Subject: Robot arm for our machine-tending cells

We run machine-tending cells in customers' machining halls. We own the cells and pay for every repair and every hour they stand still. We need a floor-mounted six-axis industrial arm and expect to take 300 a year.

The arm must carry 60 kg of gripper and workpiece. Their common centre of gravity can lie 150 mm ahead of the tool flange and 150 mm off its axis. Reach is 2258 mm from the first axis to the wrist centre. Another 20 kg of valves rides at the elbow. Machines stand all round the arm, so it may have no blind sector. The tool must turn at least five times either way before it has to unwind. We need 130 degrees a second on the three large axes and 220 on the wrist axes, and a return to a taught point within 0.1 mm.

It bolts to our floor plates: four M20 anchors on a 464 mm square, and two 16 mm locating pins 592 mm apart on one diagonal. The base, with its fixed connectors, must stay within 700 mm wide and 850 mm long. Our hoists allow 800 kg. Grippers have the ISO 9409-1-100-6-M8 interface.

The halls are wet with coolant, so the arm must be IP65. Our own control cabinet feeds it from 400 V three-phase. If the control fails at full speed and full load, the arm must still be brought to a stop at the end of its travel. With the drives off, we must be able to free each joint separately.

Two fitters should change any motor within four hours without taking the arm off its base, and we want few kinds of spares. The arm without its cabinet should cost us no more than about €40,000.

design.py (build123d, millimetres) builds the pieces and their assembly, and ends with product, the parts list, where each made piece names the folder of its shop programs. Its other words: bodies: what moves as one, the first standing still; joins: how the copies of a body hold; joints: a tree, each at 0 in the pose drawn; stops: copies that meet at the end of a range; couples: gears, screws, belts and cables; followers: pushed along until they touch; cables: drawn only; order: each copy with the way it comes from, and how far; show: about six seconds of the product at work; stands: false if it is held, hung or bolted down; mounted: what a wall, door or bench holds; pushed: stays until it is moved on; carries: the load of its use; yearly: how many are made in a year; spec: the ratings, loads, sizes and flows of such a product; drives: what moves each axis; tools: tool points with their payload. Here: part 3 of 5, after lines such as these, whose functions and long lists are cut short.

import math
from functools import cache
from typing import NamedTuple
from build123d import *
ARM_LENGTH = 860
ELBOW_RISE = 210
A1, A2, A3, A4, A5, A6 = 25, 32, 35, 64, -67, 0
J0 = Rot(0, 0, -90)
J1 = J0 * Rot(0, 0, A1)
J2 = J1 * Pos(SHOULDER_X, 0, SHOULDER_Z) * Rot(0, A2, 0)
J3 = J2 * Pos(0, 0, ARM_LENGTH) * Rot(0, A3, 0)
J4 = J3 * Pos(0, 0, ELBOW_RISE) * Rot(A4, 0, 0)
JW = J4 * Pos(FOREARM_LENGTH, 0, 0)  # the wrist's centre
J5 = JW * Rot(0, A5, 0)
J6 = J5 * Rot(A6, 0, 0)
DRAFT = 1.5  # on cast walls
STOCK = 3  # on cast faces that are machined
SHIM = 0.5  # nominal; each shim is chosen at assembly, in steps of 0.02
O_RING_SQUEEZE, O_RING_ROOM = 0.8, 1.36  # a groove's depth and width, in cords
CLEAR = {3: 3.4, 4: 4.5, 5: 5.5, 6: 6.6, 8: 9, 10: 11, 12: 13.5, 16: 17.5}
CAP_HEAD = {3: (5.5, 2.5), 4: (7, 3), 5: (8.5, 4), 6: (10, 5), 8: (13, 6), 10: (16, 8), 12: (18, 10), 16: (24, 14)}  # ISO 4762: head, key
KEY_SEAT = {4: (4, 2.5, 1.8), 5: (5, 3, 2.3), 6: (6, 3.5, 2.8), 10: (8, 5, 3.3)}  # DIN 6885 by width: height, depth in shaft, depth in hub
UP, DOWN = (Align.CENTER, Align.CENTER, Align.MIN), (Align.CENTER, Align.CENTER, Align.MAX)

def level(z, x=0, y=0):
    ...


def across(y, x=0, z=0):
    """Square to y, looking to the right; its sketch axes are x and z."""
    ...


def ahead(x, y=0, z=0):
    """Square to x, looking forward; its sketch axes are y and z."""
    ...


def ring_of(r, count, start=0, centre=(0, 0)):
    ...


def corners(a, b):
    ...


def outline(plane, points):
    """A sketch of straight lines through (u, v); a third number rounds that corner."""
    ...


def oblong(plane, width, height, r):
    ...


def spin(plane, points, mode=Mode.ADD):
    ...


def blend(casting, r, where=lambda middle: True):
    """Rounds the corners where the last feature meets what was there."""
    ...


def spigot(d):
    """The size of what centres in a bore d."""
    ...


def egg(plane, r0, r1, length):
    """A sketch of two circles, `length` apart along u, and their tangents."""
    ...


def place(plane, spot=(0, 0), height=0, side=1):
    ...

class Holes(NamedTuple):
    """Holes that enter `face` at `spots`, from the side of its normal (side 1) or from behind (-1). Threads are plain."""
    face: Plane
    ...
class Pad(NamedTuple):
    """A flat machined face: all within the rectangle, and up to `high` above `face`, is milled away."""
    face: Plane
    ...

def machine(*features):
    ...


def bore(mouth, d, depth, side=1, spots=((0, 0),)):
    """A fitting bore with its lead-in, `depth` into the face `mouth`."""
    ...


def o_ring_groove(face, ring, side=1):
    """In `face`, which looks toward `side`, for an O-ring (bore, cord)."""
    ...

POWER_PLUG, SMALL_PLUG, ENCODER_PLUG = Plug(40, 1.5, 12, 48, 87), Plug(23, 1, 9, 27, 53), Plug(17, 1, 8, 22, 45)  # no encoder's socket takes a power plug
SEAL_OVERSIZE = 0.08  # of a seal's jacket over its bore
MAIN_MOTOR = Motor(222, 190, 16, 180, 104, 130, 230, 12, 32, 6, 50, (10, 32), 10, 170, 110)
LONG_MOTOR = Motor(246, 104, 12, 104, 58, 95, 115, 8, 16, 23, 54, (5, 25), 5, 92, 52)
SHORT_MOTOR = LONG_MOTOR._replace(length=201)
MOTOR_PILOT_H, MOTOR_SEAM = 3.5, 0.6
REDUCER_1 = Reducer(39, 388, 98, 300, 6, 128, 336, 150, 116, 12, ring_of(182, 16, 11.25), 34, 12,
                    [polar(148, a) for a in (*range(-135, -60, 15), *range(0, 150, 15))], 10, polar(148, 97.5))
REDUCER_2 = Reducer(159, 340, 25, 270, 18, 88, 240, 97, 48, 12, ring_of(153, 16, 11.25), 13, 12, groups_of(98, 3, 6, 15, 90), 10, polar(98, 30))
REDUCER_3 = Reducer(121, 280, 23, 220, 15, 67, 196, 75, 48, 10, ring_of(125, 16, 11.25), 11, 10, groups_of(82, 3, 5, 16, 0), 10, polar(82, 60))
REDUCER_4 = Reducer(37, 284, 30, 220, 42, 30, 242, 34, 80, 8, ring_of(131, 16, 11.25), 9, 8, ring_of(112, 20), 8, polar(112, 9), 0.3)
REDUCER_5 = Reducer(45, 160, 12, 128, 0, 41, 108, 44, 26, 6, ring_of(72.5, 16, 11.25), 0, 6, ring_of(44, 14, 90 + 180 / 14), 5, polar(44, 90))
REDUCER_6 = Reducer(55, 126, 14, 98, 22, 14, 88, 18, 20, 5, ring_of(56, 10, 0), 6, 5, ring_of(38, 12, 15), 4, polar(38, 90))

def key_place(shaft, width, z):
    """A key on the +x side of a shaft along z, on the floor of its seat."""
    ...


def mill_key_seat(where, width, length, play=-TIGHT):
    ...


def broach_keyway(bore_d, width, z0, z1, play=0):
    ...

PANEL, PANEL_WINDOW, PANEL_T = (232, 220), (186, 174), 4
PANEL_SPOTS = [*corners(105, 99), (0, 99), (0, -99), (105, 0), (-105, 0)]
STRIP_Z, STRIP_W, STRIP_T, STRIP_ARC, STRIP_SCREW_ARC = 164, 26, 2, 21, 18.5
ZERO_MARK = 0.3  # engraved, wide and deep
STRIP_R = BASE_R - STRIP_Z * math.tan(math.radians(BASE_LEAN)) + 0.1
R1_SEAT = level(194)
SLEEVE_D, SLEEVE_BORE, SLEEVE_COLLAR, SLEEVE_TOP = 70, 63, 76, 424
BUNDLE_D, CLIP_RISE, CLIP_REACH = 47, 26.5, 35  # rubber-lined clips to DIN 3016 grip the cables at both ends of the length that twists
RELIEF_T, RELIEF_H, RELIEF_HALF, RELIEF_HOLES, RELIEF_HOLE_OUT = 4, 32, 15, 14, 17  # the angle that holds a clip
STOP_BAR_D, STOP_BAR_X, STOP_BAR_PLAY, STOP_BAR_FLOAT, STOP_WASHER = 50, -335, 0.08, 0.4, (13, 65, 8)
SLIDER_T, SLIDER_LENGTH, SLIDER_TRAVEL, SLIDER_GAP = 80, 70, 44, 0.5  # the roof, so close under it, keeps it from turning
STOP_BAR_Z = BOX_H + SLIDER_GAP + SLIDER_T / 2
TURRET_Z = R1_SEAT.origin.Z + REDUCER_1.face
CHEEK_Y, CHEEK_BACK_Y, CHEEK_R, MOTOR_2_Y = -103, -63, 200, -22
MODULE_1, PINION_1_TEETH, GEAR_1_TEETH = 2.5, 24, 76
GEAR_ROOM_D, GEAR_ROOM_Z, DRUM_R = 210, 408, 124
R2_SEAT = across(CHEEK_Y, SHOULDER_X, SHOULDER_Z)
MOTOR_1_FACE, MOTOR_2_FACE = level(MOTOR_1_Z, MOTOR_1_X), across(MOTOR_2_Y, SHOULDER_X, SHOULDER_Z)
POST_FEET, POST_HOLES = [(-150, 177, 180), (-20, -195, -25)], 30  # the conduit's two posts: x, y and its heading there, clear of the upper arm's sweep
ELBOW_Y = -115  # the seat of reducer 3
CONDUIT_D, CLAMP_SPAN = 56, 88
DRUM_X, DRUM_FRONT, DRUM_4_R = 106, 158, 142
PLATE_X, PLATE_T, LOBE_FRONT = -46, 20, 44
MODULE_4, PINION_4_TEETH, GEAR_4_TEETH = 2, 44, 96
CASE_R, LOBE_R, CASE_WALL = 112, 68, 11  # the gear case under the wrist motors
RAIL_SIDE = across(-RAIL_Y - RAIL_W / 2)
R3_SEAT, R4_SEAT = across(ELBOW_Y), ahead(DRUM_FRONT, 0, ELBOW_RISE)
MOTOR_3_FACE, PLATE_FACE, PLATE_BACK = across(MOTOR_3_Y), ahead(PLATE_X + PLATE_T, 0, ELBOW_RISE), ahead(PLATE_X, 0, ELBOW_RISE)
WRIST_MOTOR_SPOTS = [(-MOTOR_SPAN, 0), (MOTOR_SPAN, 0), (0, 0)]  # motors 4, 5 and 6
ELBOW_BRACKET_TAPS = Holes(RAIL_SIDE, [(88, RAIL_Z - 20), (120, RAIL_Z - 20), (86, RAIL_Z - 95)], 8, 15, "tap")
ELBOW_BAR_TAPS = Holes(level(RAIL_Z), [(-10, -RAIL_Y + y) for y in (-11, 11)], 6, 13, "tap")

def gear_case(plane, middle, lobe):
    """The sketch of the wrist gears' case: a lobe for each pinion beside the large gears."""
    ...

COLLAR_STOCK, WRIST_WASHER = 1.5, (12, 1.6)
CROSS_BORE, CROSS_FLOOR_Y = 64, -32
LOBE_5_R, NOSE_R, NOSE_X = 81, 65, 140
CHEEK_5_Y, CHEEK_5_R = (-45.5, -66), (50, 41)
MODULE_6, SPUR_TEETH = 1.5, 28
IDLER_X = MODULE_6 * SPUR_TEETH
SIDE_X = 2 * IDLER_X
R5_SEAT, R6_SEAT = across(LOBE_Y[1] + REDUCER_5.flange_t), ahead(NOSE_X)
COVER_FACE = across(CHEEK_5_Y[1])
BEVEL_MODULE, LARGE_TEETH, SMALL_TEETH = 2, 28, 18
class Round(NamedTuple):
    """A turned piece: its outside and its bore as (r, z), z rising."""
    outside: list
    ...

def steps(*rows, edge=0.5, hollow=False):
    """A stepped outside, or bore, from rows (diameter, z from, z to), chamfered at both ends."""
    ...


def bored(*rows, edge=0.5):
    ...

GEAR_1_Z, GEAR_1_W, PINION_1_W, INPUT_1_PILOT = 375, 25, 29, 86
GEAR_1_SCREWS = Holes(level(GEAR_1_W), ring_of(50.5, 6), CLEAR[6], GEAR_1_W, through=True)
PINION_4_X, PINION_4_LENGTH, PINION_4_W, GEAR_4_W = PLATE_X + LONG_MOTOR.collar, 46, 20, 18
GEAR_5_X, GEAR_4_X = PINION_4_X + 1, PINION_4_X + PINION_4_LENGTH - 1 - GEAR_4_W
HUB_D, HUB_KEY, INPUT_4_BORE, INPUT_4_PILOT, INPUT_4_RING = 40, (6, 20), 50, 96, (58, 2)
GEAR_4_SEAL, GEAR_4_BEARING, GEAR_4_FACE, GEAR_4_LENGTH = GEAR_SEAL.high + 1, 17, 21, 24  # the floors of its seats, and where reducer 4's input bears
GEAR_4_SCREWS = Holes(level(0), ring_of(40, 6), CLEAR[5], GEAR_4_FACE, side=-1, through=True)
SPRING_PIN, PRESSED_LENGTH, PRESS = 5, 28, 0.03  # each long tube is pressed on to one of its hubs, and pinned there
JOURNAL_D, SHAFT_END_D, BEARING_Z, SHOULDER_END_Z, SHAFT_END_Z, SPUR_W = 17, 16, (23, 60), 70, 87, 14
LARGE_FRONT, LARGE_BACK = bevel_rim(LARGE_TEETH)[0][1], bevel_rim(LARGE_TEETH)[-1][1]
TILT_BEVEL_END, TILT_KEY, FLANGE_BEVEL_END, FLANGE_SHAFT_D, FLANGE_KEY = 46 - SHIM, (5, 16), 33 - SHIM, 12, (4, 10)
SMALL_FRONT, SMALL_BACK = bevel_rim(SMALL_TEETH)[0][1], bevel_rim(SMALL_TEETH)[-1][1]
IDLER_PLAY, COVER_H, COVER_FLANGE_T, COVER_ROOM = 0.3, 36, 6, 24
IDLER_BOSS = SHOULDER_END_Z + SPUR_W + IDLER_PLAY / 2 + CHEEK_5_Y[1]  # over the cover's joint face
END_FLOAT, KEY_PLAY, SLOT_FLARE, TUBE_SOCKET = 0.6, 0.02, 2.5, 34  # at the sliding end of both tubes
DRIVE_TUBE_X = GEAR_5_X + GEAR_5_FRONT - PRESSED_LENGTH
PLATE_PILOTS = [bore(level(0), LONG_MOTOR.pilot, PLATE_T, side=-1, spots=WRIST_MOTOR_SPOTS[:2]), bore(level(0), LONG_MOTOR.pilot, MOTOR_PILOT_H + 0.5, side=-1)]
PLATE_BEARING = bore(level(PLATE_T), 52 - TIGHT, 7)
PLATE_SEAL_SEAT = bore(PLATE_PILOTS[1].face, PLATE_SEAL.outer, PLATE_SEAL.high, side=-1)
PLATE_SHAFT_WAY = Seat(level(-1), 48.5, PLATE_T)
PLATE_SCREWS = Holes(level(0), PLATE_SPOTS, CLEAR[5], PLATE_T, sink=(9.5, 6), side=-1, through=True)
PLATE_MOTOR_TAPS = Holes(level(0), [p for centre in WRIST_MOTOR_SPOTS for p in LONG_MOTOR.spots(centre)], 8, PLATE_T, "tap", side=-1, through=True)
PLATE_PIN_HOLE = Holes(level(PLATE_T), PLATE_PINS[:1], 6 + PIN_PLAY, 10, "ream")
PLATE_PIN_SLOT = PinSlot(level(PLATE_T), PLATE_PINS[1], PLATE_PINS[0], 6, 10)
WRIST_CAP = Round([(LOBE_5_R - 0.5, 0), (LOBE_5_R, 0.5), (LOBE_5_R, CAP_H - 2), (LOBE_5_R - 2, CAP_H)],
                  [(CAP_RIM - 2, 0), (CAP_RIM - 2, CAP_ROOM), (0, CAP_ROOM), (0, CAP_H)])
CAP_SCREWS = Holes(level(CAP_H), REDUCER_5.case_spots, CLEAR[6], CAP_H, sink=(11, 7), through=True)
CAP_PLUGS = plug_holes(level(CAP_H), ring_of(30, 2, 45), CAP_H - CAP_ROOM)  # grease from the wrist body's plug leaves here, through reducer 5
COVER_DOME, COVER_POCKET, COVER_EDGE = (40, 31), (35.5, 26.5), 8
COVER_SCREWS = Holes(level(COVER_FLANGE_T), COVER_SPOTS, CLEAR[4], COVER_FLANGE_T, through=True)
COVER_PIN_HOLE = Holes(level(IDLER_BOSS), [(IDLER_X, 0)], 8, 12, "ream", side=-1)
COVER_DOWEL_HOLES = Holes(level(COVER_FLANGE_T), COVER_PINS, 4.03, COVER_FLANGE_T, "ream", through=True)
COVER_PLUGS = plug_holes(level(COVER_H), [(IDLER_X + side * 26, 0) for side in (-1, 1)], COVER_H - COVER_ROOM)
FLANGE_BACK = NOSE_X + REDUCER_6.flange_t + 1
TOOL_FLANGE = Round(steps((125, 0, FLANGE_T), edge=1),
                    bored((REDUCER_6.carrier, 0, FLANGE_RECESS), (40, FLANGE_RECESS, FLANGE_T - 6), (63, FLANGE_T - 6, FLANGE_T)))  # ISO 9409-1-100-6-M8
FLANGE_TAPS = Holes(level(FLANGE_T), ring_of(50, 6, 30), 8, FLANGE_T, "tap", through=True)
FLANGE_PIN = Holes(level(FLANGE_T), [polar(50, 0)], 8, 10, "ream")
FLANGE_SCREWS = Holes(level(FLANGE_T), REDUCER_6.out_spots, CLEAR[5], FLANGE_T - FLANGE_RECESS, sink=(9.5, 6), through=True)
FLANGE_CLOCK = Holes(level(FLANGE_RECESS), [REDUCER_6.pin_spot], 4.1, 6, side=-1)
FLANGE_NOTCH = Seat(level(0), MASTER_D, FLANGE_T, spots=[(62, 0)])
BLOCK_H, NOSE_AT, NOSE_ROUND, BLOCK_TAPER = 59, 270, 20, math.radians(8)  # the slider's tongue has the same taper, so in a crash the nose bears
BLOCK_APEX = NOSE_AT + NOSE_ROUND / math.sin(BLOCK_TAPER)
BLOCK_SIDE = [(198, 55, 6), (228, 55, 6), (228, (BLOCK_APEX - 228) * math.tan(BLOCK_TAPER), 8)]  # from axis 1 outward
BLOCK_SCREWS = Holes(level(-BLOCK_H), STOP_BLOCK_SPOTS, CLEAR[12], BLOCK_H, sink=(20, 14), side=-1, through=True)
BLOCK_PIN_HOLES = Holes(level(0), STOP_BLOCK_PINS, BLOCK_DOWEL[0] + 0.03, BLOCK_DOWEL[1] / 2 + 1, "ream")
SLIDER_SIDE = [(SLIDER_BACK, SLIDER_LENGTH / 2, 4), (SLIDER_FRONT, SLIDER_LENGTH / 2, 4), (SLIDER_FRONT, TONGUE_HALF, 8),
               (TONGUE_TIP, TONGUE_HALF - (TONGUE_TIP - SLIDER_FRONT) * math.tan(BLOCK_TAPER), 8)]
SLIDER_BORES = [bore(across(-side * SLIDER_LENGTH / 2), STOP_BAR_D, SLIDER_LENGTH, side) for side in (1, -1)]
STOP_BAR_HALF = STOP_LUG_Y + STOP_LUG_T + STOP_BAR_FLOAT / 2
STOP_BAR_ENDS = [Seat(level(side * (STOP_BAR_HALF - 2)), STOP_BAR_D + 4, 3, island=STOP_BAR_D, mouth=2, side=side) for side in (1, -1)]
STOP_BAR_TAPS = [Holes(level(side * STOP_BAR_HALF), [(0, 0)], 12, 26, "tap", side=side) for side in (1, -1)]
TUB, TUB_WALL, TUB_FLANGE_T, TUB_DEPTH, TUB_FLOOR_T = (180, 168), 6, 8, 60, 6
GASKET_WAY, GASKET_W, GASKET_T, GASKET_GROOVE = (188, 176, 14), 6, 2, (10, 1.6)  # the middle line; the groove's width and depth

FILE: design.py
ENTRY_V, ENTRY_WINDOW, ENTRY_PLATE, ENTRY_SPOTS = (-52, 8), (86, 36), (120, 58, 14), corners(51.5, 16)  # one behind each connector
TUB_FACE, TUB_BACK = level(TUB_FLANGE_T), level(-TUB_DEPTH - TUB_FLOOR_T)
TUB_FRONT = Pad(TUB_FACE, PANEL[0] + 10, PANEL[1] + 10, STOCK)
TUB_ENTRY_SEAT = Pad(TUB_BACK, *TUB, STOCK, side=-1)
TUB_SCREWS = Holes(TUB_FACE, PANEL_SPOTS, CLEAR[6], TUB_FLANGE_T, through=True)
TUB_TAPS = Holes(TUB_BACK, [(u, v + middle) for middle in ENTRY_V for u, v in ENTRY_SPOTS], 4, TUB_FLOOR_T, "tap", side=-1, through=True)
TUB_PANEL_TAPS = Holes(TUB_FACE, [(105, 50), (-105, -50)], 4, TUB_FLANGE_T, "tap", through=True)  # panel and box come out of the base as one drawer


def make_motor_plate():
    with BuildPart() as plate:
        extrude(gear_case(Plane.XY, CASE_R, LOBE_R), PLATE_T)
        machine(*PLATE_PILOTS, PLATE_BEARING, PLATE_SEAL_SEAT, PLATE_SHAFT_WAY, PLATE_SCREWS, PLATE_MOTOR_TAPS, PLATE_PIN_HOLE, PLATE_PIN_SLOT)
    return plate.part


def make_wrist_cap():
    with BuildPart() as cap:
        revolve(WRIST_CAP.section(), Axis.Z)
        machine(CAP_SCREWS, CAP_PLUGS)
    return cap.part


def make_gear_cover():
    with BuildPart() as cover:
        extrude(egg(Plane.XY, *CHEEK_5_R, SIDE_X), COVER_FLANGE_T)
        extrude(egg(Plane.XY, *COVER_DOME, SIDE_X), COVER_H)
        fillet(cover.edges().group_by(Axis.Z)[-1], COVER_EDGE)
        extrude(egg(Plane.XY, *COVER_POCKET, SIDE_X), COVER_ROOM, mode=Mode.SUBTRACT)
        with Locations((IDLER_X, 0, IDLER_BOSS)):
            Cylinder(10, COVER_ROOM - IDLER_BOSS, align=UP)
        machine(COVER_SCREWS, COVER_PIN_HOLE, COVER_DOWEL_HOLES, COVER_PLUGS)
    return cover.part


def make_tool_flange():
    with BuildPart() as flange:
        revolve(TOOL_FLANGE.section(), Axis.Z)
        machine(FLANGE_TAPS, FLANGE_PIN, FLANGE_SCREWS, FLANGE_CLOCK, FLANGE_NOTCH)
    return flange.part


def stop_block_outline():
    return outline(Plane.XY, [*BLOCK_SIDE, (BLOCK_APEX, 0, NOSE_ROUND), *[(x, -y, *r) for x, y, *r in BLOCK_SIDE[::-1]]])


def make_stop_block():
    with BuildPart() as block:
        extrude(stop_block_outline(), -BLOCK_H)
        machine(BLOCK_SCREWS, BLOCK_PIN_HOLES)
    return block.part


def stop_slider_outline():
    return outline(Plane.XY, [*SLIDER_SIDE, *[(x, -y, r) for x, y, r in SLIDER_SIDE[::-1]]])


def make_stop_slider():
    with BuildPart() as slider:
        extrude(stop_slider_outline(), SLIDER_T / 2, both=True)
        machine(*SLIDER_BORES)
    return slider.part


def make_stop_bar():
    with BuildPart() as bar:
        Cylinder((STOP_BAR_D - STOP_BAR_PLAY) / 2, 2 * STOP_BAR_HALF)
        machine(*STOP_BAR_ENDS, *STOP_BAR_TAPS)
    return bar.part


def gasket_band(plane, width):
    """The sketch of a band along the gasket's middle line."""
    with BuildSketch(mode=Mode.PRIVATE) as band:
        for more, mode in (width, Mode.ADD), (-width, Mode.SUBTRACT):
            RectangleRounded(GASKET_WAY[0] + more, GASKET_WAY[1] + more, GASKET_WAY[2] + more / 2, mode=mode)
    return plane * band.sketch.face()


@cache
def tub_skin():
    with BuildPart() as skin:
        with BuildSketch():
            RectangleRounded(*PANEL, 8)
        extrude(amount=TUB_FLANGE_T + 2, taper=-DRAFT)
        with BuildSketch(level(1)):
            RectangleRounded(*TUB, 14)
        extrude(amount=TUB_BACK.origin.Z - 3, taper=DRAFT)
        blend(skin, 2)
    return skin.part


@cache
def tub_room():
    with BuildPart() as room:
        with BuildSketch(TUB_FACE.offset(2)):
            RectangleRounded(TUB[0] - 2 * TUB_WALL, TUB[1] - 2 * TUB_WALL, 14 - TUB_WALL)
        extrude(amount=-TUB_DEPTH - TUB_FLANGE_T - 2, taper=DRAFT)
        fillet(room.edges().group_by(Axis.Z)[0], 4)
    return room.part


def entry_windows():
    return [oblong(level(TUB_BACK.origin.Z, 0, v), *ENTRY_WINDOW, 8) for v in ENTRY_V]


def make_terminal_box():
    with BuildPart() as box:
        add(tub_skin())
        add(tub_room(), mode=Mode.SUBTRACT)
        machine(TUB_FRONT, TUB_ENTRY_SEAT, TUB_SCREWS, TUB_TAPS, TUB_PANEL_TAPS)
        extrude(gasket_band(TUB_FACE, GASKET_GROOVE[0]), -GASKET_GROOVE[1], mode=Mode.SUBTRACT)
        for window in entry_windows():
            extrude(window, TUB_FLOOR_T + 1, mode=Mode.SUBTRACT)
    return box.part


def make_gasket():
    with BuildPart() as gasket:
        extrude(gasket_band(Plane.XY, GASKET_W), GASKET_T)
    return gasket.part


# ---------------------------------------------------------------- sheet pieces
class Flange(NamedTuple):
    """A flange bent square from the edge a-b of a flat web, which lies to the left of it: up (1) or down (-1), with holes (along, out, d)."""
    a: tuple
    b: tuple
    way: int
    length: float  # from the web's own face on that side
    holes: tuple = ()
    past: tuple = (0, 0)  # how far its flat runs on beyond a and b, to close a corner


def bend_flange(flange, t, r):
    a, b = Vector(*flange.a), Vector(*flange.b)
    along = (b - a).normalized()
    out, up = Vector(along.Y, -along.X), Vector(0, 0, flange.way)
    root = a + Vector(0, 0, t if flange.way > 0 else 0)
    with BuildSketch(Plane(root, out, out.cross(up)), mode=Mode.PRIVATE) as section:
        with Locations((0, r)):
            Circle(r + t)
            Circle(r, mode=Mode.SUBTRACT)
            Rectangle(r + t, r + t, align=(Align.MIN, Align.MAX), mode=Mode.INTERSECT)
    extrude(section.sketch, (b - a).length, dir=along)
    with BuildSketch(Plane(root - along * flange.past[0], out, out.cross(up)), mode=Mode.PRIVATE) as flat:
        with Locations((r, r)):
            Rectangle(t, flange.length - r, align=(Align.MIN, Align.MIN))
    extrude(flat.sketch, (b - a).length + sum(flange.past), dir=along)
    for u, v, d in flange.holes:
        with Locations(Plane(root + along * u + up * v + out * (r + t / 2), z_dir=out)):
            Cylinder(d / 2, 2 * t, mode=Mode.SUBTRACT)


class Sheet(NamedTuple):
    t: float
    web: list
    holes: list = ()  # (x, y, d)
    flanges: list = ()
    windows: list = ()  # (x, y, width, height)
    tap: int = 0  # the thread of holes of that diameter
    r: float = 0  # inside its bends

    def solid(self):
        with BuildPart() as sheet:
            extrude(outline(Plane.XY, self.web), self.t)
            for x, y, d in self.holes:
                with Locations((x, y)):
                    Hole(d / 2)
            for x, y, width, height in self.windows:
                with BuildSketch():
                    with Locations((x, y)):
                        RectangleRounded(width, height, 2)
                extrude(amount=self.t, mode=Mode.SUBTRACT)
            for flange in self.flanges:
                bend_flange(flange, self.t, self.r)
        return sheet.part


HAN_V, HAN_SPOTS, HAN_WINDOW = (-58, 8), corners(51.5, 16), (86, 35)  # heavy-duty connectors of size 16B
HAN_OVER_LEVERS, HAN_MODULE, HAN_MODULE_PITCH = 57, (14.2, 34), 14.7  # each holds four modules
BOARD, BOARD_T, BOARD_V, BOARD_SPOTS, BOARD_INLET_X, STANDOFF_H = (160, 48, 2), 2.4, 50, corners(75, 19), -68, 20
BUTTON_D, BUTTON_SPOTS = 12, [(21 * k - 46, -8) for k in range(6)]  # on the board; each releases one brake, and its lamp shows that brake's supply
BUTTON_PINS, BUTTON_PIN_D = [(3.5, -1.5), (-3.5, -1.5), (2, 3), (-2, 3)], 1  # the contact's two, the lamp's two
EARTH_SPOT = 75, -25  # the panel's own earth stud
CONNECTOR_PLATE = Sheet(PANEL_T, [(x, y, 8) for x, y in corners(PANEL[0] / 2, PANEL[1] / 2)],
                        [*[(x, y, CLEAR[6]) for x, y in PANEL_SPOTS], *[(x, y + v, 4) for v in HAN_V for x, y in HAN_SPOTS],
                         *[(x, y + BOARD_V, CLEAR[3]) for x, y in BOARD_SPOTS], (*EARTH_SPOT, CLEAR[5]), *[(x, y, CLEAR[4]) for x, y in TUB_PANEL_TAPS.spots],
                         *[(x, BOARD_V - y, BUTTON_D + 0.3) for x, y in BUTTON_SPOTS]],
                        windows=[(0, v, *HAN_WINDOW) for v in HAN_V], tap=4)

RELIEF_ANGLE = Sheet(RELIEF_T, [(-RELIEF_HALF, 2 * RELIEF_T), (RELIEF_HALF, 2 * RELIEF_T), (RELIEF_HALF, RELIEF_H + 10, 6), (-RELIEF_HALF, RELIEF_H + 10, 6)],
                     [(0, RELIEF_H, CLEAR[6])], r=RELIEF_T, flanges=[
    Flange((-RELIEF_HALF, 2 * RELIEF_T), (RELIEF_HALF, 2 * RELIEF_T), 1, 26,
           [(RELIEF_HALF + side * RELIEF_HOLES / 2, RELIEF_HOLE_OUT, CLEAR[6]) for side in (-1, 1)])])

POST_T, POST_R, POST_H, POST_FOOT, POST_REACH, POST_HOLE_OUT = 6, 8, 133, 28, 125, 22
POST_TOP, POST_WEB = (POST_REACH - 58, POST_REACH + 58), (POST_T + POST_R, POST_H - POST_T - POST_R)
CONDUIT_POST = Sheet(POST_T,
                     [(-POST_FOOT, POST_WEB[0]), (POST_FOOT, POST_WEB[0]), (POST_FOOT - 2, 66, 10), (POST_TOP[1], POST_WEB[1] - 12),
                      (POST_TOP[1], POST_WEB[1]), (POST_TOP[0], POST_WEB[1]), (-POST_FOOT, POST_WEB[1] - 14, 10)], r=POST_R, flanges=[
    Flange((-POST_FOOT, POST_WEB[0]), (POST_FOOT, POST_WEB[0]), 1, 36, [(POST_FOOT + side * POST_HOLES / 2, POST_HOLE_OUT, CLEAR[8]) for side in (-1, 1)]),
    Flange((POST_TOP[1], POST_WEB[1]), (POST_TOP[0], POST_WEB[1]), -1, 36, [(58 + side * CLAMP_SPAN / 2, POST_HOLE_OUT, CLEAR[6]) for side in (-1, 1)])])

BRACKET_T, BRACKET_R, BRACKET_Y, BRACKET_FRONT, BRACKET_STEP, BRACKET_BACK = 6, 8, -276, 41, -24, -230  # under 300 long, for the tumbler
BRACKET_CLAMP, BRACKET_LOW, BRACKET_MID, BRACKET_TOP, BRACKET_SPAN = (-180, 246), 205, 288, 371, 140
GROMMET_OUT, GROMMET_HOLE, GROMMET_HALF = 42.5, 54, 56  # where the cables leave the conduit
STAY_T, STAY_R, STAY_LOW, STAY_OUT, STAY_Z = 8, 10, 236, 112, (248, 274)  # STAY_OUT and STAY_Z: where it is screwed to the bracket
BRACKET_REAR = [(BRACKET_BACK, BRACKET_CLAMP[1] + side * GROMMET_HALF) for side in (1, -1)]
BRACKET_ROOF = [(BRACKET_FRONT - 3, BRACKET_MID - 9), (BRACKET_STEP + 8, BRACKET_MID - 9)]  # a flange that covers the pinion's lobe

ELBOW_BRACKET = Sheet(BRACKET_T,
                      [(BRACKET_FRONT, BRACKET_LOW), (BRACKET_FRONT, BRACKET_ROOF[0][1]), *BRACKET_ROOF, (BRACKET_STEP, BRACKET_ROOF[0][1]),
                       (BRACKET_STEP, BRACKET_TOP, 10), (BRACKET_BACK + 9, BRACKET_REAR[0][1]), *BRACKET_REAR, (-150, BRACKET_REAR[1][1], 10), (-110, BRACKET_LOW, 10)],
                      [(BRACKET_CLAMP[0], BRACKET_CLAMP[1] + side * CLAMP_SPAN / 2, CLEAR[6]) for side in (-1, 1)], r=BRACKET_R, flanges=[
    Flange(*BRACKET_REAR, 1, 80, [(GROMMET_HALF, GROMMET_OUT, GROMMET_HOLE)]),
    Flange(*BRACKET_ROOF, -1, BRACKET_SPAN, past=(16, 0)),
    Flange((BRACKET_FRONT, BRACKET_LOW), (BRACKET_FRONT, BRACKET_ROOF[0][1]), -1, BRACKET_SPAN, past=(0, 7))])
BRACKET_TAPS = Holes(ahead(BRACKET_FRONT + BRACKET_R + BRACKET_T), [(z, -STAY_OUT) for z in STAY_Z], 6, BRACKET_T, "tap", through=True)
STAY_ROOT = BRACKET_TAPS.face.origin.X + STAY_T + STAY_R
STAY = Sheet(STAY_T, [(STAY_ROOT, STAY_LOW), (98, STAY_LOW, 8), (98, 292, 10), (134, 314, 5), (134, 346, 5), (STAY_ROOT + 2, 346, 5),
                      (STAY_ROOT + 2, BRACKET_MID), (STAY_ROOT, BRACKET_MID)], r=STAY_R, flanges=[
    Flange((STAY_ROOT, BRACKET_MID), (STAY_ROOT, STAY_LOW), 1, 54,
           [(BRACKET_MID - z, RAIL_SIDE.origin.Y - STAY_T - BRACKET_Y - STAY_OUT, CLEAR[6]) for z in STAY_Z])])
STAY_HOLES = Holes(level(STAY_T), ELBOW_BRACKET_TAPS.spots, CLEAR[8], STAY_T, through=True)
BAR_T, BAR_Y, BAR_X = 5, (-273, -140, -24), (-40, -20, 2)
USER_OUT, USER_PITCH, USER_THREAD = 26, 46, 25  # the three sockets for the tool's lines stand ahead of the bar, with a finger's room round each plug
USER_Y = [BAR_Y[0] + 19 + k * USER_PITCH for k in range(3)]
LEAD_BAR = Sheet(BAR_T, [(BAR_X[0], BAR_Y[0], 3), (BAR_X[1], BAR_Y[0]), (BAR_X[1], BAR_Y[1]), (BAR_X[1] - 5, BAR_Y[1]), (BAR_X[1] - 5, BAR_Y[1] + 7),
                         (BAR_X[2], BAR_Y[1] + 7, 3), (BAR_X[2], BAR_Y[2], 3), (BAR_X[1] - 2, BAR_Y[2], 3), (BAR_X[0], BAR_Y[1] + 30, 20)], r=BAR_T, flanges=[
    Flange((BAR_X[1], BAR_Y[0]), (BAR_X[1], BAR_Y[1]), -1, 46, [(y - BAR_Y[0], USER_OUT, USER_THREAD + 0.2) for y in USER_Y])])
BAR_HOLES = Holes(level(BAR_T), ELBOW_BAR_TAPS.spots, CLEAR[6], BAR_T, through=True)


def make_stay():
    with BuildPart() as stay:
        add(STAY.solid())
        machine(STAY_HOLES)
    return stay.part


def make_lead_bar():
    with BuildPart() as bar:
        add(LEAD_BAR.solid())
        machine(BAR_HOLES)
    return bar.part


def make_connector_plate():
    return CONNECTOR_PLATE.solid()


def make_relief_angle():
    return RELIEF_ANGLE.solid()


def make_conduit_post():
    return CONDUIT_POST.solid()


def make_elbow_bracket():
    with BuildPart() as bracket:
        add(ELBOW_BRACKET.solid())
        machine(BRACKET_TAPS)
    return bracket.part


def make_zero_strip():
    """The strip that carries the zero mark of axis 1."""
    with BuildPart() as strip:
        with BuildSketch(Plane.XZ.rotated((0, 0, -STRIP_ARC))):
            with Locations((STRIP_R + STRIP_T / 2, 0)):
                Rectangle(STRIP_T, STRIP_W)
        revolve(axis=Axis.Z, revolution_arc=2 * STRIP_ARC)
        for angle in -STRIP_SCREW_ARC, STRIP_SCREW_ARC:
            with Locations(Rot(0, 0, angle) * Location(ahead(STRIP_R))):
                Cylinder(CLEAR[4] / 2, 4 * STRIP_T, mode=Mode.SUBTRACT)
        with Locations((STRIP_R + STRIP_T, 0, STRIP_W / 4)):
            Box(2 * ZERO_MARK, ZERO_MARK, STRIP_W / 2, mode=Mode.SUBTRACT)
    return strip.part


def make_brake_board():
    with BuildPart() as board:
        with BuildSketch():
            RectangleRounded(*BOARD)
            with Locations(*BOARD_SPOTS):
                Circle(1.6, mode=Mode.SUBTRACT)
            with Locations(*BUTTON_SPOTS), Locations(*BUTTON_PINS):
                Circle(BUTTON_PIN_D / 2 + 0.1, mode=Mode.SUBTRACT)
        extrude(amount=BOARD_T)
    return board.part


# ---------------------------------------------------------------- bought units and standard parts
GAP = 0.3  # between the parts of a bought unit


def o_ring_place(z, cord, side):
    return Pos(0, 0, z - side * (O_RING_SQUEEZE - 0.5) * cord)


MAIN_RING, WRIST_RING = (142, 3), (99, 1.5)  # O-rings: bore, cord
REDUCER_RINGS = {1: (320, 4), 2: (276, 3), 3: (224, 2), 4: (230, 3), 5: (131, 1.5), 6: (100.5, 1.5)}
CARRIER_RINGS = {1: (230, 3), 2: MAIN_RING, 3: MAIN_RING, 4: (190, 3), 5: WRIST_RING}


def make_o_ring(d, cord):
    with BuildPart() as ring:
        Torus((d + cord) / 2, cord / 2)
    return ring.part


def motor_layout(m):
    """Radii of stator, rotor and journals; the z of stator, brake and encoder, and of the two bearings."""
    z = lambda share: round(-share * m.length)
    return m.stator / 2, m.rotor / 2, m.shaft * 0.625, (z(0.58), -m.flange_t - 14), (z(0.75), z(0.61)), (z(0.95),
        z(0.86)), (-m.flange_t / 2 - 2, z(0.8))


def ball_r(m):
    return m.shaft / 5


def motor_raceway(m, side):
    """The front bearing locates the rotor: its groove on the shaft (side -1) or in the housing (1)."""
    _, _, journal, *_, (z, _) = motor_layout(m)
    ball = ball_r(m)
    middle = journal + ball + 0.05
    with BuildSketch(Plane.XZ, mode=Mode.PRIVATE) as land:
        with Locations((middle + side * ball, z)):
            Rectangle(ball, 2 * ball + 2)
        with Locations((middle, z)):
            Circle(ball + 0.04, mode=Mode.SUBTRACT)
    revolve(land.sketch, Axis.Z)


def make_motor_housing(m):
    stator, _, journal, winding, brake, encoder, _ = motor_layout(m)
    ring, seat = MAIN_RING if m is MAIN_MOTOR else WRIST_RING, journal + 2 * ball_r(m) + 0.1
    cover = round(m.flats / 3)
    with BuildPart() as housing:
        with BuildSketch() as body:
            Rectangle(m.flats, m.flats)
            Rectangle(2 * m.corner, 2 * m.corner, rotation=45, mode=Mode.INTERSECT)
            fillet(vertices(), m.flats / 4)
        extrude(amount=-m.length)
        fillet(housing.edges().group_by(Axis.Z)[0], m.flats / 7)
        for z in winding[1] + 2, brake[1], brake[0] + 8:  # the seams between end shield, stator, brake and end cap
            with BuildSketch(level(z)):
                Rectangle(m.flange + 2, m.flange + 2)
                add(offset(body.sketch, -MOTOR_SEAM, mode=Mode.PRIVATE), mode=Mode.SUBTRACT)
            extrude(amount=-2 * MOTOR_SEAM, mode=Mode.SUBTRACT)
        spin(level(-m.length), [(0, 0), (cover, 0), (cover, -1), (cover - 1, -2), (0, -2)])  # the encoder's cover, and its screws
        with Locations(*[place(level(-m.length - 2), spot, side=-1) for spot in ring_of(cover - 6, 4, 45)]):
            add(make_screw(3, 3))
        with Locations(*[(x, y, -m.flange_t) for x, y in m.spots()]):
            Cylinder(CAP_HEAD[m.screw][0] / 2 + 1, m.length, align=DOWN, mode=Mode.SUBTRACT)
        with BuildSketch():
            RectangleRounded(m.flange, m.flange, m.flange / 14)
        extrude(amount=-m.flange_t)
        spin(Plane.XY, [(0, 0), *steps((spigot(m.pilot), -0.5, MOTOR_PILOT_H))[1:], (0, MOTOR_PILOT_H)])
        machine(o_ring_groove(level(0), ring))
        for mouth, plug in m.sockets():
            with Locations(mouth):
                Cylinder(plug.d / 2, plug.thread + 4, align=DOWN)
            with Locations(mouth * Pos(0, 0, -plug.thread - 3)):
                wide = max(plug.d, SMALL_PLUG.d) + 7
                Box(*((wide, wide, 16) if m is MAIN_MOTOR else (wide + 6, wide, 28)), align=DOWN)
        spin(Plane.XY, [(0, MOTOR_PILOT_H), (journal + GAP, MOTOR_PILOT_H), (journal + GAP, 0), (seat, 0), (seat, winding[1] + 6), (stator, winding[1] + 6),
                        (stator, brake[0]), (seat, brake[0]), (seat, encoder[1]),
                        (0.7 * stator, encoder[1]), (0.7 * stator, encoder[0]), (0, encoder[0])], Mode.SUBTRACT)
        motor_raceway(m, 1)
        machine(m.holes())
    return housing.part


def make_motor_stator(m):
    stator, rotor, _, winding, *_ = motor_layout(m)
    with BuildPart() as stack:
        with BuildSketch(level(winding[0])):
            Circle(stator)
            Circle(rotor + 0.7, mode=Mode.SUBTRACT)
            with PolarLocations(rotor + 1, 12):
                Rectangle(0.6 * (stator - rotor), 2.5, align=(Align.CENTER, Align.CENTER), mode=Mode.SUBTRACT)
        extrude(amount=winding[1] - winding[0])
    return stack.part


def make_motor_brake(m):
    stator, _, journal, _, brake, *_ = motor_layout(m)
    with BuildPart() as body:
        revolve(Round(steps((1.8 * stator, *brake), edge=1), bored((2 * journal + 2 * GAP, *brake))).section(), Axis.Z)
    return body.part


def make_motor_encoder(m):
    stator, *_, encoder, _ = motor_layout(m)
    with BuildPart() as body:
        revolve(Round(steps((1.2 * stator, encoder[0], encoder[1] - 2), edge=1), bored((10 + 2 * GAP, encoder[0], encoder[1] - 2))).section(), Axis.Z)
    return body.part


def make_motor_rotor(m):
    _, rotor, journal, winding, _, encoder, _ = motor_layout(m)
    with BuildPart() as shaft:
        revolve(Round(steps((10, encoder[0] + 3, encoder[1]), (2 * journal, encoder[1], winding[0]), (2 * rotor, *winding),
                            (2 * journal, winding[1], m.collar), (m.shaft, m.collar, m.reach))).section(), Axis.Z)
        motor_raceway(m, -1)
        mill_key_seat(m.key_place(), *m.key)
        machine(m.end_hole())
    return shaft.part


def make_motor_balls(m):
    """The balls of one of the motor's bearings, in their cage."""
    r = motor_layout(m)[2] + ball_r(m) + 0.05
    with BuildPart() as cage:
        Cylinder(r + 0.8, 1.6)
        Cylinder(r - 0.8, 1.6, mode=Mode.SUBTRACT)
        with PolarLocations(r, 9):
            Sphere(ball_r(m))
    return cage.part


def carrier_waist(r):
    return min(r.carrier, r.body - 24) / 2


def input_race(r, gap=0, mode=Mode.ADD):
    """Where the input shaft's bearings hold it in the carrier."""
    spin(Plane.XY, [(r.shaft / 2 - 1, 5 - gap), (r.shaft / 2 + 3 + gap, 5 - gap), (r.shaft / 2 + 3 + gap, 10 + gap), (r.shaft / 2 - 1, 10 + gap)], mode)


def main_races(r, gap=0, mode=Mode.ADD):
    """Where the angular-contact pair holds the carrier in the case."""
    waist = carrier_waist(r)
    for z in 6 - r.below, max(r.above - 16, 5) - 10:
        spin(level(z), [(waist - 1, -gap), (waist + 3 + gap, -gap), (waist + 3 + gap, 6 + gap), (waist - 1, 6 + gap)], mode)


def make_reducer_case(number, upper):
    r, ring = REDUCERS[number], REDUCER_RINGS[number]
    body, shoulder = spigot(r.body) / 2, max(r.above - 16, 5)
    with BuildPart() as case:
        if number == 5:  # its body stands on the output side, inside the lobe
            outside = [(r.flange / 2, 0), (r.flange / 2, r.flange_t), (body, r.flange_t), (body, r.above - 1), (body - 1, r.above)]
        else:
            outside = [(body - 1, -r.below), (body, 1 - r.below), (body, 0), *steps((r.flange, 0, r.flange_t), edge=1),
                       *([(upper / 2, r.flange_t), (upper / 2, r.above - 1), (upper / 2 - 1, r.above)] if upper else [])]
        waist, mouth = carrier_waist(r) + GAP, r.carrier / 2 + GAP
        inside = [(mouth, r.above), (mouth, shoulder), (waist, shoulder)] if mouth > waist else [(waist, r.above)]
        spin(Plane.XY, [*outside, *inside, (waist, outside[0][1])])
        main_races(r, GAP, Mode.SUBTRACT)
        machine(o_ring_groove(level(0), ring, -1), *([o_ring_groove(level(r.flange_t), ring)] if number == 5 else []))
        if number == 1:
            with BuildSketch(level(r.flange_t - r.sink)):
                with PolarLocations(r.flange / 2, len(r.case_spots), 11.25):
                    RectangleRounded(45, 38, 8)
            extrude(amount=r.sink, mode=Mode.SUBTRACT)
            with BuildSketch():
                with PolarLocations(r.flange / 2, len(r.case_spots)):
                    RectangleRounded(36, 40, 8)
            extrude(amount=r.sink, mode=Mode.SUBTRACT)
        machine(r.case_holes())
    return case.part


def make_reducer_carrier(number):
    r = REDUCERS[number]
    back, hole, rim, shoulder = 1.5 - r.below, r.shaft / 2 + GAP, spigot(r.carrier) / 2, max(r.above - 16, 5) + GAP
    with BuildPart() as carrier:
        outside = [(carrier_waist(r), back), (carrier_waist(r), shoulder), (rim, shoulder)] if rim > carrier_waist(r) else [(rim, back)]
        spin(Plane.XY, [(hole, back + 1), (hole + 1, back), *outside, (rim, r.face - 0.6), (rim - 0.6, r.face), (hole, r.face)])
        main_races(r)
        if number not in (2, 3):
            input_race(r, GAP, Mode.SUBTRACT)
        if number == 6:  # closed on the output side
            with Locations(level(r.face)):
                Cylinder(hole + 1, 4, align=DOWN)
        if number in CARRIER_PILOTS:
            d, high = CARRIER_PILOTS[number]
            spin(level(r.face), [(d / 2 - 8, 0), (spigot(d) / 2, 0), (spigot(d) / 2, high - 0.6), (d / 2 - 0.6, high), (d / 2 - 8, high)])
        if number in CARRIER_RINGS:
            machine(o_ring_groove(level(r.face), CARRIER_RINGS[number]))
        machine(CARRIER_5_SCREWS if number == 5 else r.out_holes(), r.pin_hole())
    return carrier.part


REDUCERS = dict(enumerate((REDUCER_1, REDUCER_2, REDUCER_3, REDUCER_4, REDUCER_5, REDUCER_6), 1))
CARRIER_PILOTS = {1: (GEAR_ROOM_D, 5), 5: (CROSS_BORE, 4)}
CARRIER_5_SCREWS = Holes(level(1.5), REDUCER_5.out_spots, CLEAR[6], REDUCER_5.face - 1.5, sink=(11, 8), side=-1, through=True)
INPUT_1_TOP, INPUT_4_BACK = GEAR_1_Z - R1_SEAT.origin.Z, GEAR_4_X + GEAR_4_FACE - DRUM_FRONT
INPUT_1_TAPS = Holes(level(INPUT_1_TOP), GEAR_1_SCREWS.spots, 6, 14, "tap")
INPUT_4_TAPS = Holes(level(INPUT_4_BACK), GEAR_4_SCREWS.spots, 5, 13, "tap", side=-1)
INPUT_5_SHOULDER, INPUT_5_END = R5_SEAT.origin.Y - TILT_BEVEL_END - SHIM, R5_SEAT.origin.Y - LARGE_FRONT - 1.5
INPUT_6_SHOULDER, INPUT_6_END = SIDE_X + FLANGE_BEVEL_END + SHIM - NOSE_X, SIDE_X + SMALL_FRONT + 1.5 - NOSE_X
INPUT_SCREW_Z = MAIN_MOTOR.reach + 20
INPUT_5_TAP = Holes(level(INPUT_5_END), [(0, 0)], 5, 13, "tap")
INPUT_6_TAP = Holes(level(INPUT_6_END), [(0, 0)], 4, 10, "tap", side=-1)
INPUT_5_KEY = key_place(SHAFT_END_D, TILT_KEY[0], (INPUT_5_SHOULDER + INPUT_5_END) / 2)
INPUT_6_KEY = key_place(FLANGE_SHAFT_D, FLANGE_KEY[0], (INPUT_6_SHOULDER + INPUT_6_END) / 2)


def make_hollow_input_1():
    with BuildPart() as shaft:
        revolve(Round(steps((REDUCER_1.shaft, 2, INPUT_1_TOP), (spigot(INPUT_1_PILOT), INPUT_1_TOP, INPUT_1_TOP + 6)),
                      bored((SLEEVE_COLLAR, 2, INPUT_1_TOP + 6))).section(), Axis.Z)
        input_race(REDUCER_1)
        machine(INPUT_1_TAPS)
    return shaft.part


def make_socket_input(r, motor_z):
    """The input gear of reducers 2 and 3. It has no bearings: it is keyed and screwed to its motor on the bench, and goes in with it.
    The motor's flange lies at `motor_z`."""
    m, mouth = MAIN_MOTOR, motor_z + MAIN_MOTOR.collar
    with BuildPart() as shaft:
        revolve(Round(steps((r.shaft, mouth, r.face - 12), edge=1)).section(), Axis.Z)
        machine(bore(level(mouth), m.shaft + 0.02, m.reach + 2 - m.collar, side=-1))
        broach_keyway(m.shaft, m.key[0], mouth, motor_z + m.reach + 2, KEY_PLAY)
        machine(Holes(level(r.face - 12), [(0, 0)], CLEAR[10], r.face - 12 - motor_z, sink=(17.5, r.face - 12 - motor_z - INPUT_SCREW_Z)))
    return shaft.part


def make_hollow_input_4():
    with BuildPart() as shaft:
        neck, end = INPUT_4_BACK + 20, REDUCER_4.face - 4
        revolve(Round(steps((spigot(INPUT_4_PILOT), INPUT_4_BACK, neck), (REDUCER_4.shaft, neck, end)), bored((INPUT_4_BORE, INPUT_4_BACK, end))).section(), Axis.Z)
        input_race(REDUCER_4)
        machine(INPUT_4_TAPS, o_ring_groove(level(INPUT_4_BACK), INPUT_4_RING, -1))
    return shaft.part


def make_keyed_input_5():
    with BuildPart() as shaft:
        revolve(Round(steps((REDUCER_5.shaft, 1.5, INPUT_5_SHOULDER), (SHAFT_END_D - 0.02, INPUT_5_SHOULDER, INPUT_5_END))).section(), Axis.Z)
        mill_key_seat(INPUT_5_KEY, *TILT_KEY)
        input_race(REDUCER_5)
        machine(INPUT_5_TAP)
    return shaft.part


def make_keyed_input_6():
    with BuildPart() as shaft:
        revolve(Round(steps((FLANGE_SHAFT_D - 0.02, INPUT_6_END, INPUT_6_SHOULDER), (REDUCER_6.shaft, INPUT_6_SHOULDER, REDUCER_6.face - 5))).section(), Axis.Z)
        mill_key_seat(INPUT_6_KEY, *FLANGE_KEY)
        input_race(REDUCER_6)
        machine(INPUT_6_TAP)
    return shaft.part


@cache
def make_screw(d, length):
    """ISO 4762."""
    head, key = CAP_HEAD[d]
    with BuildPart() as screw:
        spin(Plane.XY, [(0, -length), (d / 2 - 0.6, -length), (d / 2, 0.6 - length), (d / 2, 0), (head / 2, 0), (head / 2, 0.9 * d), (head / 2 - 0.1 * d, d),
                        (0, d)])
        with BuildSketch(level(d)):
            RegularPolygon(key / 2, 6, major_radius=False)
        extrude(amount=-0.55 * d, mode=Mode.SUBTRACT)
    return screw.part


def make_wrist_screw():
    """ISO 4762, M6 x 30, with a captive washer."""
    with BuildPart() as screw:
        add(make_screw(6, 30))
        Cylinder(WRIST_WASHER[0] / 2, WRIST_WASHER[1], align=DOWN)
    return screw.part


def make_taper_plug():
    """DIN 906, M12 x 1.5; its thread tapers 1 in 16 and is drawn plain"""
    with BuildPart() as plug:
        revolve(Round(steps((12, -10, 0), edge=0.9)).section(), Axis.Z)
        with BuildSketch():
            RegularPolygon(3, 6, major_radius=False)
        extrude(amount=-5, mode=Mode.SUBTRACT)
    return plug.part


def make_lock_nut(d, flats, high, top):
    """ISO 7040."""
    with BuildPart() as nut:
        add(make_nut(d, flats, high))
        spin(level(high), [(d / 2, 0), (0.47 * flats, 0), (0.47 * flats, 0.5 * (top - high)), (0.4 * flats, top - high), (d / 2, top - high)])
    return nut.part


def make_nut(d, flats, high):
    with BuildPart() as nut:
        with BuildSketch():
            RegularPolygon(flats / 2, 6, major_radius=False)
            Circle(d / 2, mode=Mode.SUBTRACT)
        extrude(amount=high)
    return nut.part


@cache
def make_ring(inner, outer, high, edge=0.2):
    """A washer, a shim, a bush, a spring pin or a needle bearing."""
    with BuildPart() as ring:
        revolve(Round(steps((outer, 0, high), edge=edge), bored((inner, 0, high), edge=edge)).section(), Axis.Z)
    return ring.part


SHIMS = {"Journal shim": (17.1, 21), "Hub shim": (40.1, 46), "Neck shim": (56, 61.8), "Tilt bevel shim": (16.1, 22), "Flange bevel shim": (12.1, 18)}
TUBE_PIN, SHAFT_PIN = 8, 24  # lengths of the spring pins; the tube has one in each wall, as the inner shaft runs between


def make_shim(name):
    return make_ring(*SHIMS[name], SHIM, 0.02)


def make_spring_pin(length):
    """ISO 8750; its coil is drawn as a tube"""
    return make_ring(0.6 * SPRING_PIN, SPRING_PIN + 0.04, length, 0.3)


def bearing_rings(d, outer, high):
    """A ball bearing's inner ring, with the balls' path as a ridge, and its outer ring."""
    r, ridge = d / 2 + 0.17 * (outer - d), 0.15 * (outer - d)
    race = lambda gap: [(r + gap, 0), (r + gap, 0.25 * high - gap), (r + ridge + gap, 0.4 * high - gap), (r + ridge + gap, 0.6 * high + gap),
                        (r + gap, 0.75 * high + gap), (r + gap, high)]
    for ring in Round(race(0), bored((d, 0, high), edge=0.3)), Round(steps((outer, 0, high), edge=0.3), race(0.08)):
        with BuildPart() as part:
            revolve(ring.section(), Axis.Z)
        yield part.part


@cache
def make_dowel(d, length):
    with BuildPart() as pin:
        revolve(Round(steps((d, 0, length), edge=d / 12)).section(), Axis.Z)
    return pin.part


@cache
def make_key(width, length):
    """DIN 6885 A."""
    with BuildPart() as key:
        with BuildSketch():
            SlotOverall(length, width)
        extrude(amount=KEY_SEAT[width][0])
    return key.part


def make_circlip(groove, t, back, lug):
    """DIN 471, in its groove."""
    r = groove.d / 2
    with BuildPart() as clip:
        with BuildSketch():
            with Locations((0, 0.2 * back)):
                Circle(r + 0.8 * back)
            Rectangle(2.9 * lug, r + lug, align=(Align.CENTER, Align.MAX))
            Circle(r + lug, mode=Mode.INTERSECT)
            Circle(r, mode=Mode.SUBTRACT)
            Rectangle(0.9 * lug, r + 2 * lug, align=(Align.CENTER, Align.MAX), mode=Mode.SUBTRACT)
        extrude(amount=t)
    return clip.part


def make_seal(d, outer, high):
    """A shaft seal, its lip toward +z."""
    r, room = d / 2, (outer + SEAL_OVERSIZE - d) / 2
    shape = [(0.93, 0), (1, 0.1), (1, 0.9), (0.93, 1), (0.76, 1), (0.72, 0.28), (0.36, 0.28), (0.42, 0.6), (0.42, 0.9), (0.26, 0.95), (0, 0.72), (0.22, 0.28),
             (0.24, 0)]
    with BuildPart() as seal:
        spin(Plane.XY, [(r + a * room, b * high) for a, b in shape])
    return seal.part


def make_buffer(b):
    with BuildPart() as buffer:
        spin(Plane.XY, [(0, -b.stud_length), (b.stud / 2, -b.stud_length), (b.stud / 2, 0), (b.d / 2, 0), (b.d / 2, b.h, 0.16 * b.d), (0, b.h)])
    return buffer.part


CLAMP_RISE, CLAMP_FOOT = 38, 9


def make_holder(play):
    """A conduit holder: its foot on z = 0, the conduit along y. Its hinged halves are drawn as one"""
    with BuildPart() as clamp:
        with BuildSketch(Plane.XZ):
            with Locations((0, CLAMP_RISE)):
                Circle(CLAMP_RISE - 1)
            Rectangle(CLAMP_SPAN + 20, CLAMP_FOOT, align=(Align.CENTER, Align.MIN))
            with Locations((0, CLAMP_RISE)):
                Circle((CONDUIT_D + play) / 2, mode=Mode.SUBTRACT)
        extrude(amount=13, both=True)
        machine(CLAMP_SCREWS)
    return clamp.part


CLAMP_SCREWS = Holes(level(CLAMP_FOOT), [(-CLAMP_SPAN / 2, 0), (CLAMP_SPAN / 2, 0)], CLEAR[6], CLAMP_FOOT, through=True)
HAN_SCREWS, HAN_DEPTH = Holes(level(4), HAN_SPOTS, CLEAR[4], 4, through=True), 24
USER_DEPTH, TERMINAL_T, TERMINAL_TUBE, TERMINAL_END = 16, 1.7, 4.8, 15.75
POWER_D, WRIST_POWER_D, SIGNAL_D, TOOL_D = 14.5, 10.5, 8, 7.5
ENTRY_SCREWS = Holes(level(ENTRY_PLATE[2]), ENTRY_SPOTS, CLEAR[4], ENTRY_PLATE[2], through=True)


def module_u(k):
    return (k - 1.5) * HAN_MODULE_PITCH


class Lead(NamedTuple):
    """A cable that starts in one of the two connectors on the panel, at v along one of its modules."""
    d: float
    connector: int
    module: int
    v: float

    def entry(self):
        """Where it passes its connector's entry plate."""
        return 1.25 * module_u(self.module), 1.1 * self.v


POWER_LEADS = [*[Lead(POWER_D, 0, k, 0) for k in range(3)], *[Lead(WRIST_POWER_D, 0, 3, v) for v in (-11, 0, 11)]]
SIGNAL_LEADS, TOOL_LEADS = [Lead(SIGNAL_D, 1, k, v) for k in (1, 2) for v in (-11, 0, 11)], [Lead(TOOL_D, 1, 3, v) for v in (-11, 0, 11)]


def make_entry_plate(leads):
    """A split frame, closed round the finished cables; a slit grommet seals and grips each. Frame and grommets are drawn as one"""
    with BuildPart() as plate:
        with BuildSketch():
            RectangleRounded(*ENTRY_PLATE[:2], 6)
            for lead in leads:
                with Locations((lead.entry()[0], -lead.entry()[1])):
                    Circle(lead.d / 2 + GAP, mode=Mode.SUBTRACT)
        extrude(amount=ENTRY_PLATE[2])
        machine(ENTRY_SCREWS)
    return plate.part


def make_ring_terminal():
    with BuildPart() as terminal:
        extrude(egg(Plane.XY, 4.25, TERMINAL_TUBE / 2, 8), TERMINAL_T)
        with Locations(ahead(TERMINAL_END, 0, TERMINAL_TUBE / 2 + 0.1)):
            Cylinder(TERMINAL_TUBE / 2, 8, align=DOWN)
        Hole(2.65)
    return terminal.part


def make_cable_clip():
    with BuildPart() as clip:
        with BuildSketch():
            Circle(CLIP_RISE - 0.1)
            with Locations((CLIP_RISE, 0)):
                Rectangle(2, CLIP_REACH + 7.5, align=(Align.MAX, Align.MIN))
            Circle(BUNDLE_D / 2 + GAP, mode=Mode.SUBTRACT)
        extrude(amount=7.5, both=True)
        machine(Holes(ahead(CLIP_RISE), [(CLIP_REACH, 0)], 6.4, 2, through=True))
    return clip.part


def make_grommet():
    rim = GROMMET_HOLE + 8
    with BuildPart() as grommet:
        revolve(Round(steps((rim, -2.5, 0), (GROMMET_HOLE, 0, BRACKET_T), (rim, BRACKET_T, BRACKET_T + 2.5), edge=1),
                      bored((BUNDLE_D + 1, -2.5, BRACKET_T + 2.5), edge=1)).section(), Axis.Z)
    return grommet.part


def make_bulkhead_connector(keys):
    """Its keys let in only its own hood. Housing, its two open locking levers and the modules that clip into it are drawn as one"""
    with BuildPart() as connector:
        with BuildSketch():
            RectangleRounded(113, 43, 5)
        extrude(amount=4)
        with BuildSketch():
            RectangleRounded(93, 43, 6)
        extrude(amount=28)
        with BuildSketch(level(28)):
            RectangleRounded(84, 34, 3)
        extrude(amount=-14, mode=Mode.SUBTRACT)
        Box(78, HAN_MODULE[1], HAN_DEPTH - 6, align=DOWN)
        with Locations(*[(module_u(k), 0, -HAN_DEPTH) for k in range(4)]):
            Box(*HAN_MODULE, HAN_DEPTH + 20, align=UP)
        with BuildPart(mode=Mode.PRIVATE) as lever:
            extrude(outline(Plane.XZ, [(22, 9, 6), (68, 12, 3), (68, 26, 3), (22, 23, 6)]), HAN_OVER_LEVERS / 2, both=True)
            Box(124, HAN_OVER_LEVERS - 8, 60, mode=Mode.SUBTRACT)
            with Locations(*[across(side * 21, 29, 16) for side in (1, -1)]):
                Cylinder(4, 8)
        with PolarLocations(0, 2):
            add(lever.part)
        with Locations(*[(u, 14, 14) for u in keys]):
            Box(6, 6, 14, align=UP)
        machine(HAN_SCREWS)
    return connector.part


def make_motor_plug(size):
    """Its nut screws on to the socket, whose mouth is z = 0."""
    with BuildPart() as plug:
        revolve(Round(steps((size.nut, -size.thread, size.thread + 3), (size.d, size.thread + 3, size.length - 14),
                            (0.8 * size.d, size.length - 14, size.length), edge=1)).section(), Axis.Z)
        Cylinder(size.d / 2, size.thread, align=DOWN, mode=Mode.SUBTRACT)
    return plug.part


BUTTON_HEAD, BUTTON_BODY, BUTTON_CAP = (14, 2), 14, (9, 4)


def button_cap_shape(play=0):
    """Its collar keeps it in the button's body."""
    (d, high), front = BUTTON_CAP, -PANEL_T - BUTTON_HEAD[1]
    return Round([(d / 2 + play, front), (d / 2 + play, front + high - 1 - play), (d / 2 + 0.6 + play, front + high - 1 - play), (d / 2 + 0.6 + play, front + high)])


def make_release_button():
    """It goes through the panel, whose back is z = 0, and its pins through the board."""
    front = -PANEL_T - BUTTON_HEAD[1]
    with BuildPart() as button:
        revolve(Round(steps((BUTTON_HEAD[0], front, -PANEL_T), (BUTTON_D, -PANEL_T, BUTTON_BODY))).section(), Axis.Z)
        revolve(button_cap_shape(0.1).section(), Axis.Z, mode=Mode.SUBTRACT)
        with Locations(*[(x, y, BUTTON_BODY) for x, y in BUTTON_PINS]):
            Cylinder(BUTTON_PIN_D / 2, STANDOFF_H + BOARD_T + 1 - BUTTON_BODY, align=UP)
    return button.part


def make_button_cap():
    with BuildPart() as cap:
        revolve(button_cap_shape().section(), Axis.Z)
    return cap.part


def make_user_socket():
    """It comes on its line and goes through the lead bar from behind; its collar bears on z = 0."""
    with BuildPart() as socket:
        revolve(Round(steps((20, -USER_DEPTH, -3), (USER_THREAD + 5, -3, 0), (USER_THREAD, 0, BAR_T + 5), (SMALL_PLUG.d, BAR_T + 5, 22), edge=1)).section(), Axis.Z)
        with Locations(level(22)):
            Cylinder(8.5, 12, align=DOWN, mode=Mode.SUBTRACT)
    return socket.part


# ---------------------------------------------------------------- where the units sit
def turn(angle):
    return Rot(0, 0, angle)


def at(frame, plane, spot=(0, 0), height=0, side=1):
    return frame * place(plane, spot, height, side)


def facing(frame, origin, x_dir, z_dir):
    return frame * Location(Plane(origin, x_dir, z_dir))


def screws(frame, holes, d, length):
    return [frame * head * make_screw(d, length) for head in holes.heads()]


def through(frame, taps, grip, length):
    """Screws that enter tapped holes through `grip` of other pieces."""
    return [frame * head * make_screw(taps.d, length) for head in taps.places(grip)]


def dowels(frame, holes, length):
    return [frame * floor * make_dowel(round(holes.d), length) for floor in holes.places(-holes.depth)]


R = {1: at(J0, R1_SEAT), 2: at(J1, R2_SEAT), 3: at(J3, R3_SEAT), 4: at(J3, R4_SEAT), 5: at(J5, R5_SEAT), 6: at(J5, R6_SEAT)}  # the reducers' cases
C = {1: at(J1, R1_SEAT), 2: at(J2, across(CHEEK_Y)), 3: at(J2, across(ELBOW_Y, 0, ARM_LENGTH)), 4: at(J4, ahead(DRUM_FRONT)), 5: at(JW, R5_SEAT),
     6: at(J6, R6_SEAT)}  # their carriers
M = {1: facing(J1, MOTOR_1_FACE.origin, (1, 0, 0), (0, 0, -1)), 2: facing(J1, MOTOR_2_FACE.origin, (-1, 0, 0), (0, -1, 0)),
     3: facing(J3, MOTOR_3_FACE.origin, (-1, 0, 0), (0, -1, 0)),
     **{n: facing(J3, (PLATE_X, y, ELBOW_RISE), (0, 0, -1), (1, 0, 0)) for n, (y, _) in zip((4, 5, 6), WRIST_MOTOR_SPOTS)}}  # the motors' flanges
MOTORS = {1: MAIN_MOTOR, 2: MAIN_MOTOR, 3: MAIN_MOTOR, 4: LONG_MOTOR, 5: SHORT_MOTOR, 6: LONG_MOTOR}
MAIN, SMALL = (1, 2, 3), (4, 5, 6)
STAGE_1, STAGE_4 = GEAR_1_TEETH / PINION_1_TEETH, GEAR_4_TEETH / PINION_4_TEETH

# each rotor is turned so that its teeth, or its key, meet their mate
ROTOR = {1: M[1] * turn(180 / PINION_1_TEETH), 2: M[2], 3: M[3], 4: M[4] * turn(180 / PINION_4_TEETH), 5: M[5] * turn(180 / PINION_4_TEETH - STAGE_4 * A4),
         6: M[6] * turn(A4 - A5 - 90)}

CENTRE_GEAR = J1 * Pos(0, 0, GEAR_1_Z)
ROLL_GEAR, TUBE_GEAR = at(J3, ahead(GEAR_4_X, 0, ELBOW_RISE)), at(J4, ahead(GEAR_5_X))
PINION_4_AT = ROTOR[4] * Pos(0, 0, LONG_MOTOR.collar + PINION_4_LENGTH) * Rot(180, 0, 0)
PINION_5_AT = ROTOR[5] * Pos(0, 0, LONG_MOTOR.collar)
TUBE_BEVEL_AT = facing(JW, (0, 0, 0), (0, 1, 0), (-1, 0, 0))
TILT_BEVEL_AT = facing(JW, (0, 0, 0), (-1, 0, 0), (0, 1, 0)) * turn(180 / LARGE_TEETH)
INNER_BEVEL_AT = facing(JW, (0, 0, 0), (0, -1, 0), (-1, 0, 0)) * turn(A5)
CROSS_AT, IDLER_AT, SIDE_AT = (facing(J5, (x, 0, 0), (-1, 0, 0), (0, -1, 0)) * turn(angle)
                               for x, angle in ((0, 180 / SMALL_TEETH), (IDLER_X, 180 / SPUR_TEETH - 180 / SMALL_TEETH), (SIDE_X, 180 / SMALL_TEETH)))
FLANGE_BEVEL_AT = facing(J5, (SIDE_X, 0, 0), (0, -1, 0), (1, 0, 0))
INPUT_5_AT = TILT_BEVEL_AT * Pos(0, 0, R5_SEAT.origin.Y) * Rot(180, 0, 0)
INPUT_6_AT = FLANGE_BEVEL_AT * Pos(0, 0, NOSE_X - SIDE_X)
SHAFTS, BEVEL_SHAFTS = (INNER_BEVEL_AT, CROSS_AT, SIDE_AT), (CROSS_AT, SIDE_AT)
DRIVE_TUBE_AT = at(J4, ahead(DRIVE_TUBE_X))
SLEEVES = at(JW, Plane.XZ), at(J5, across(0, SIDE_X))
COVER_AT, CAP_AT, FLANGE_AT = at(J5, COVER_FACE), at(J5, R5_SEAT, side=-1), at(J6, ahead(FLANGE_BACK))
PLATE_AT, BLOCK_AT, SLIDER_AT = at(J3, PLATE_BACK), J1 * Pos(0, 0, TURRET_Z), J0 * Pos(STOP_BAR_X, 0, STOP_BAR_Z)
STOP_BAR_AT = at(SLIDER_AT, Plane.XZ, side=-1)
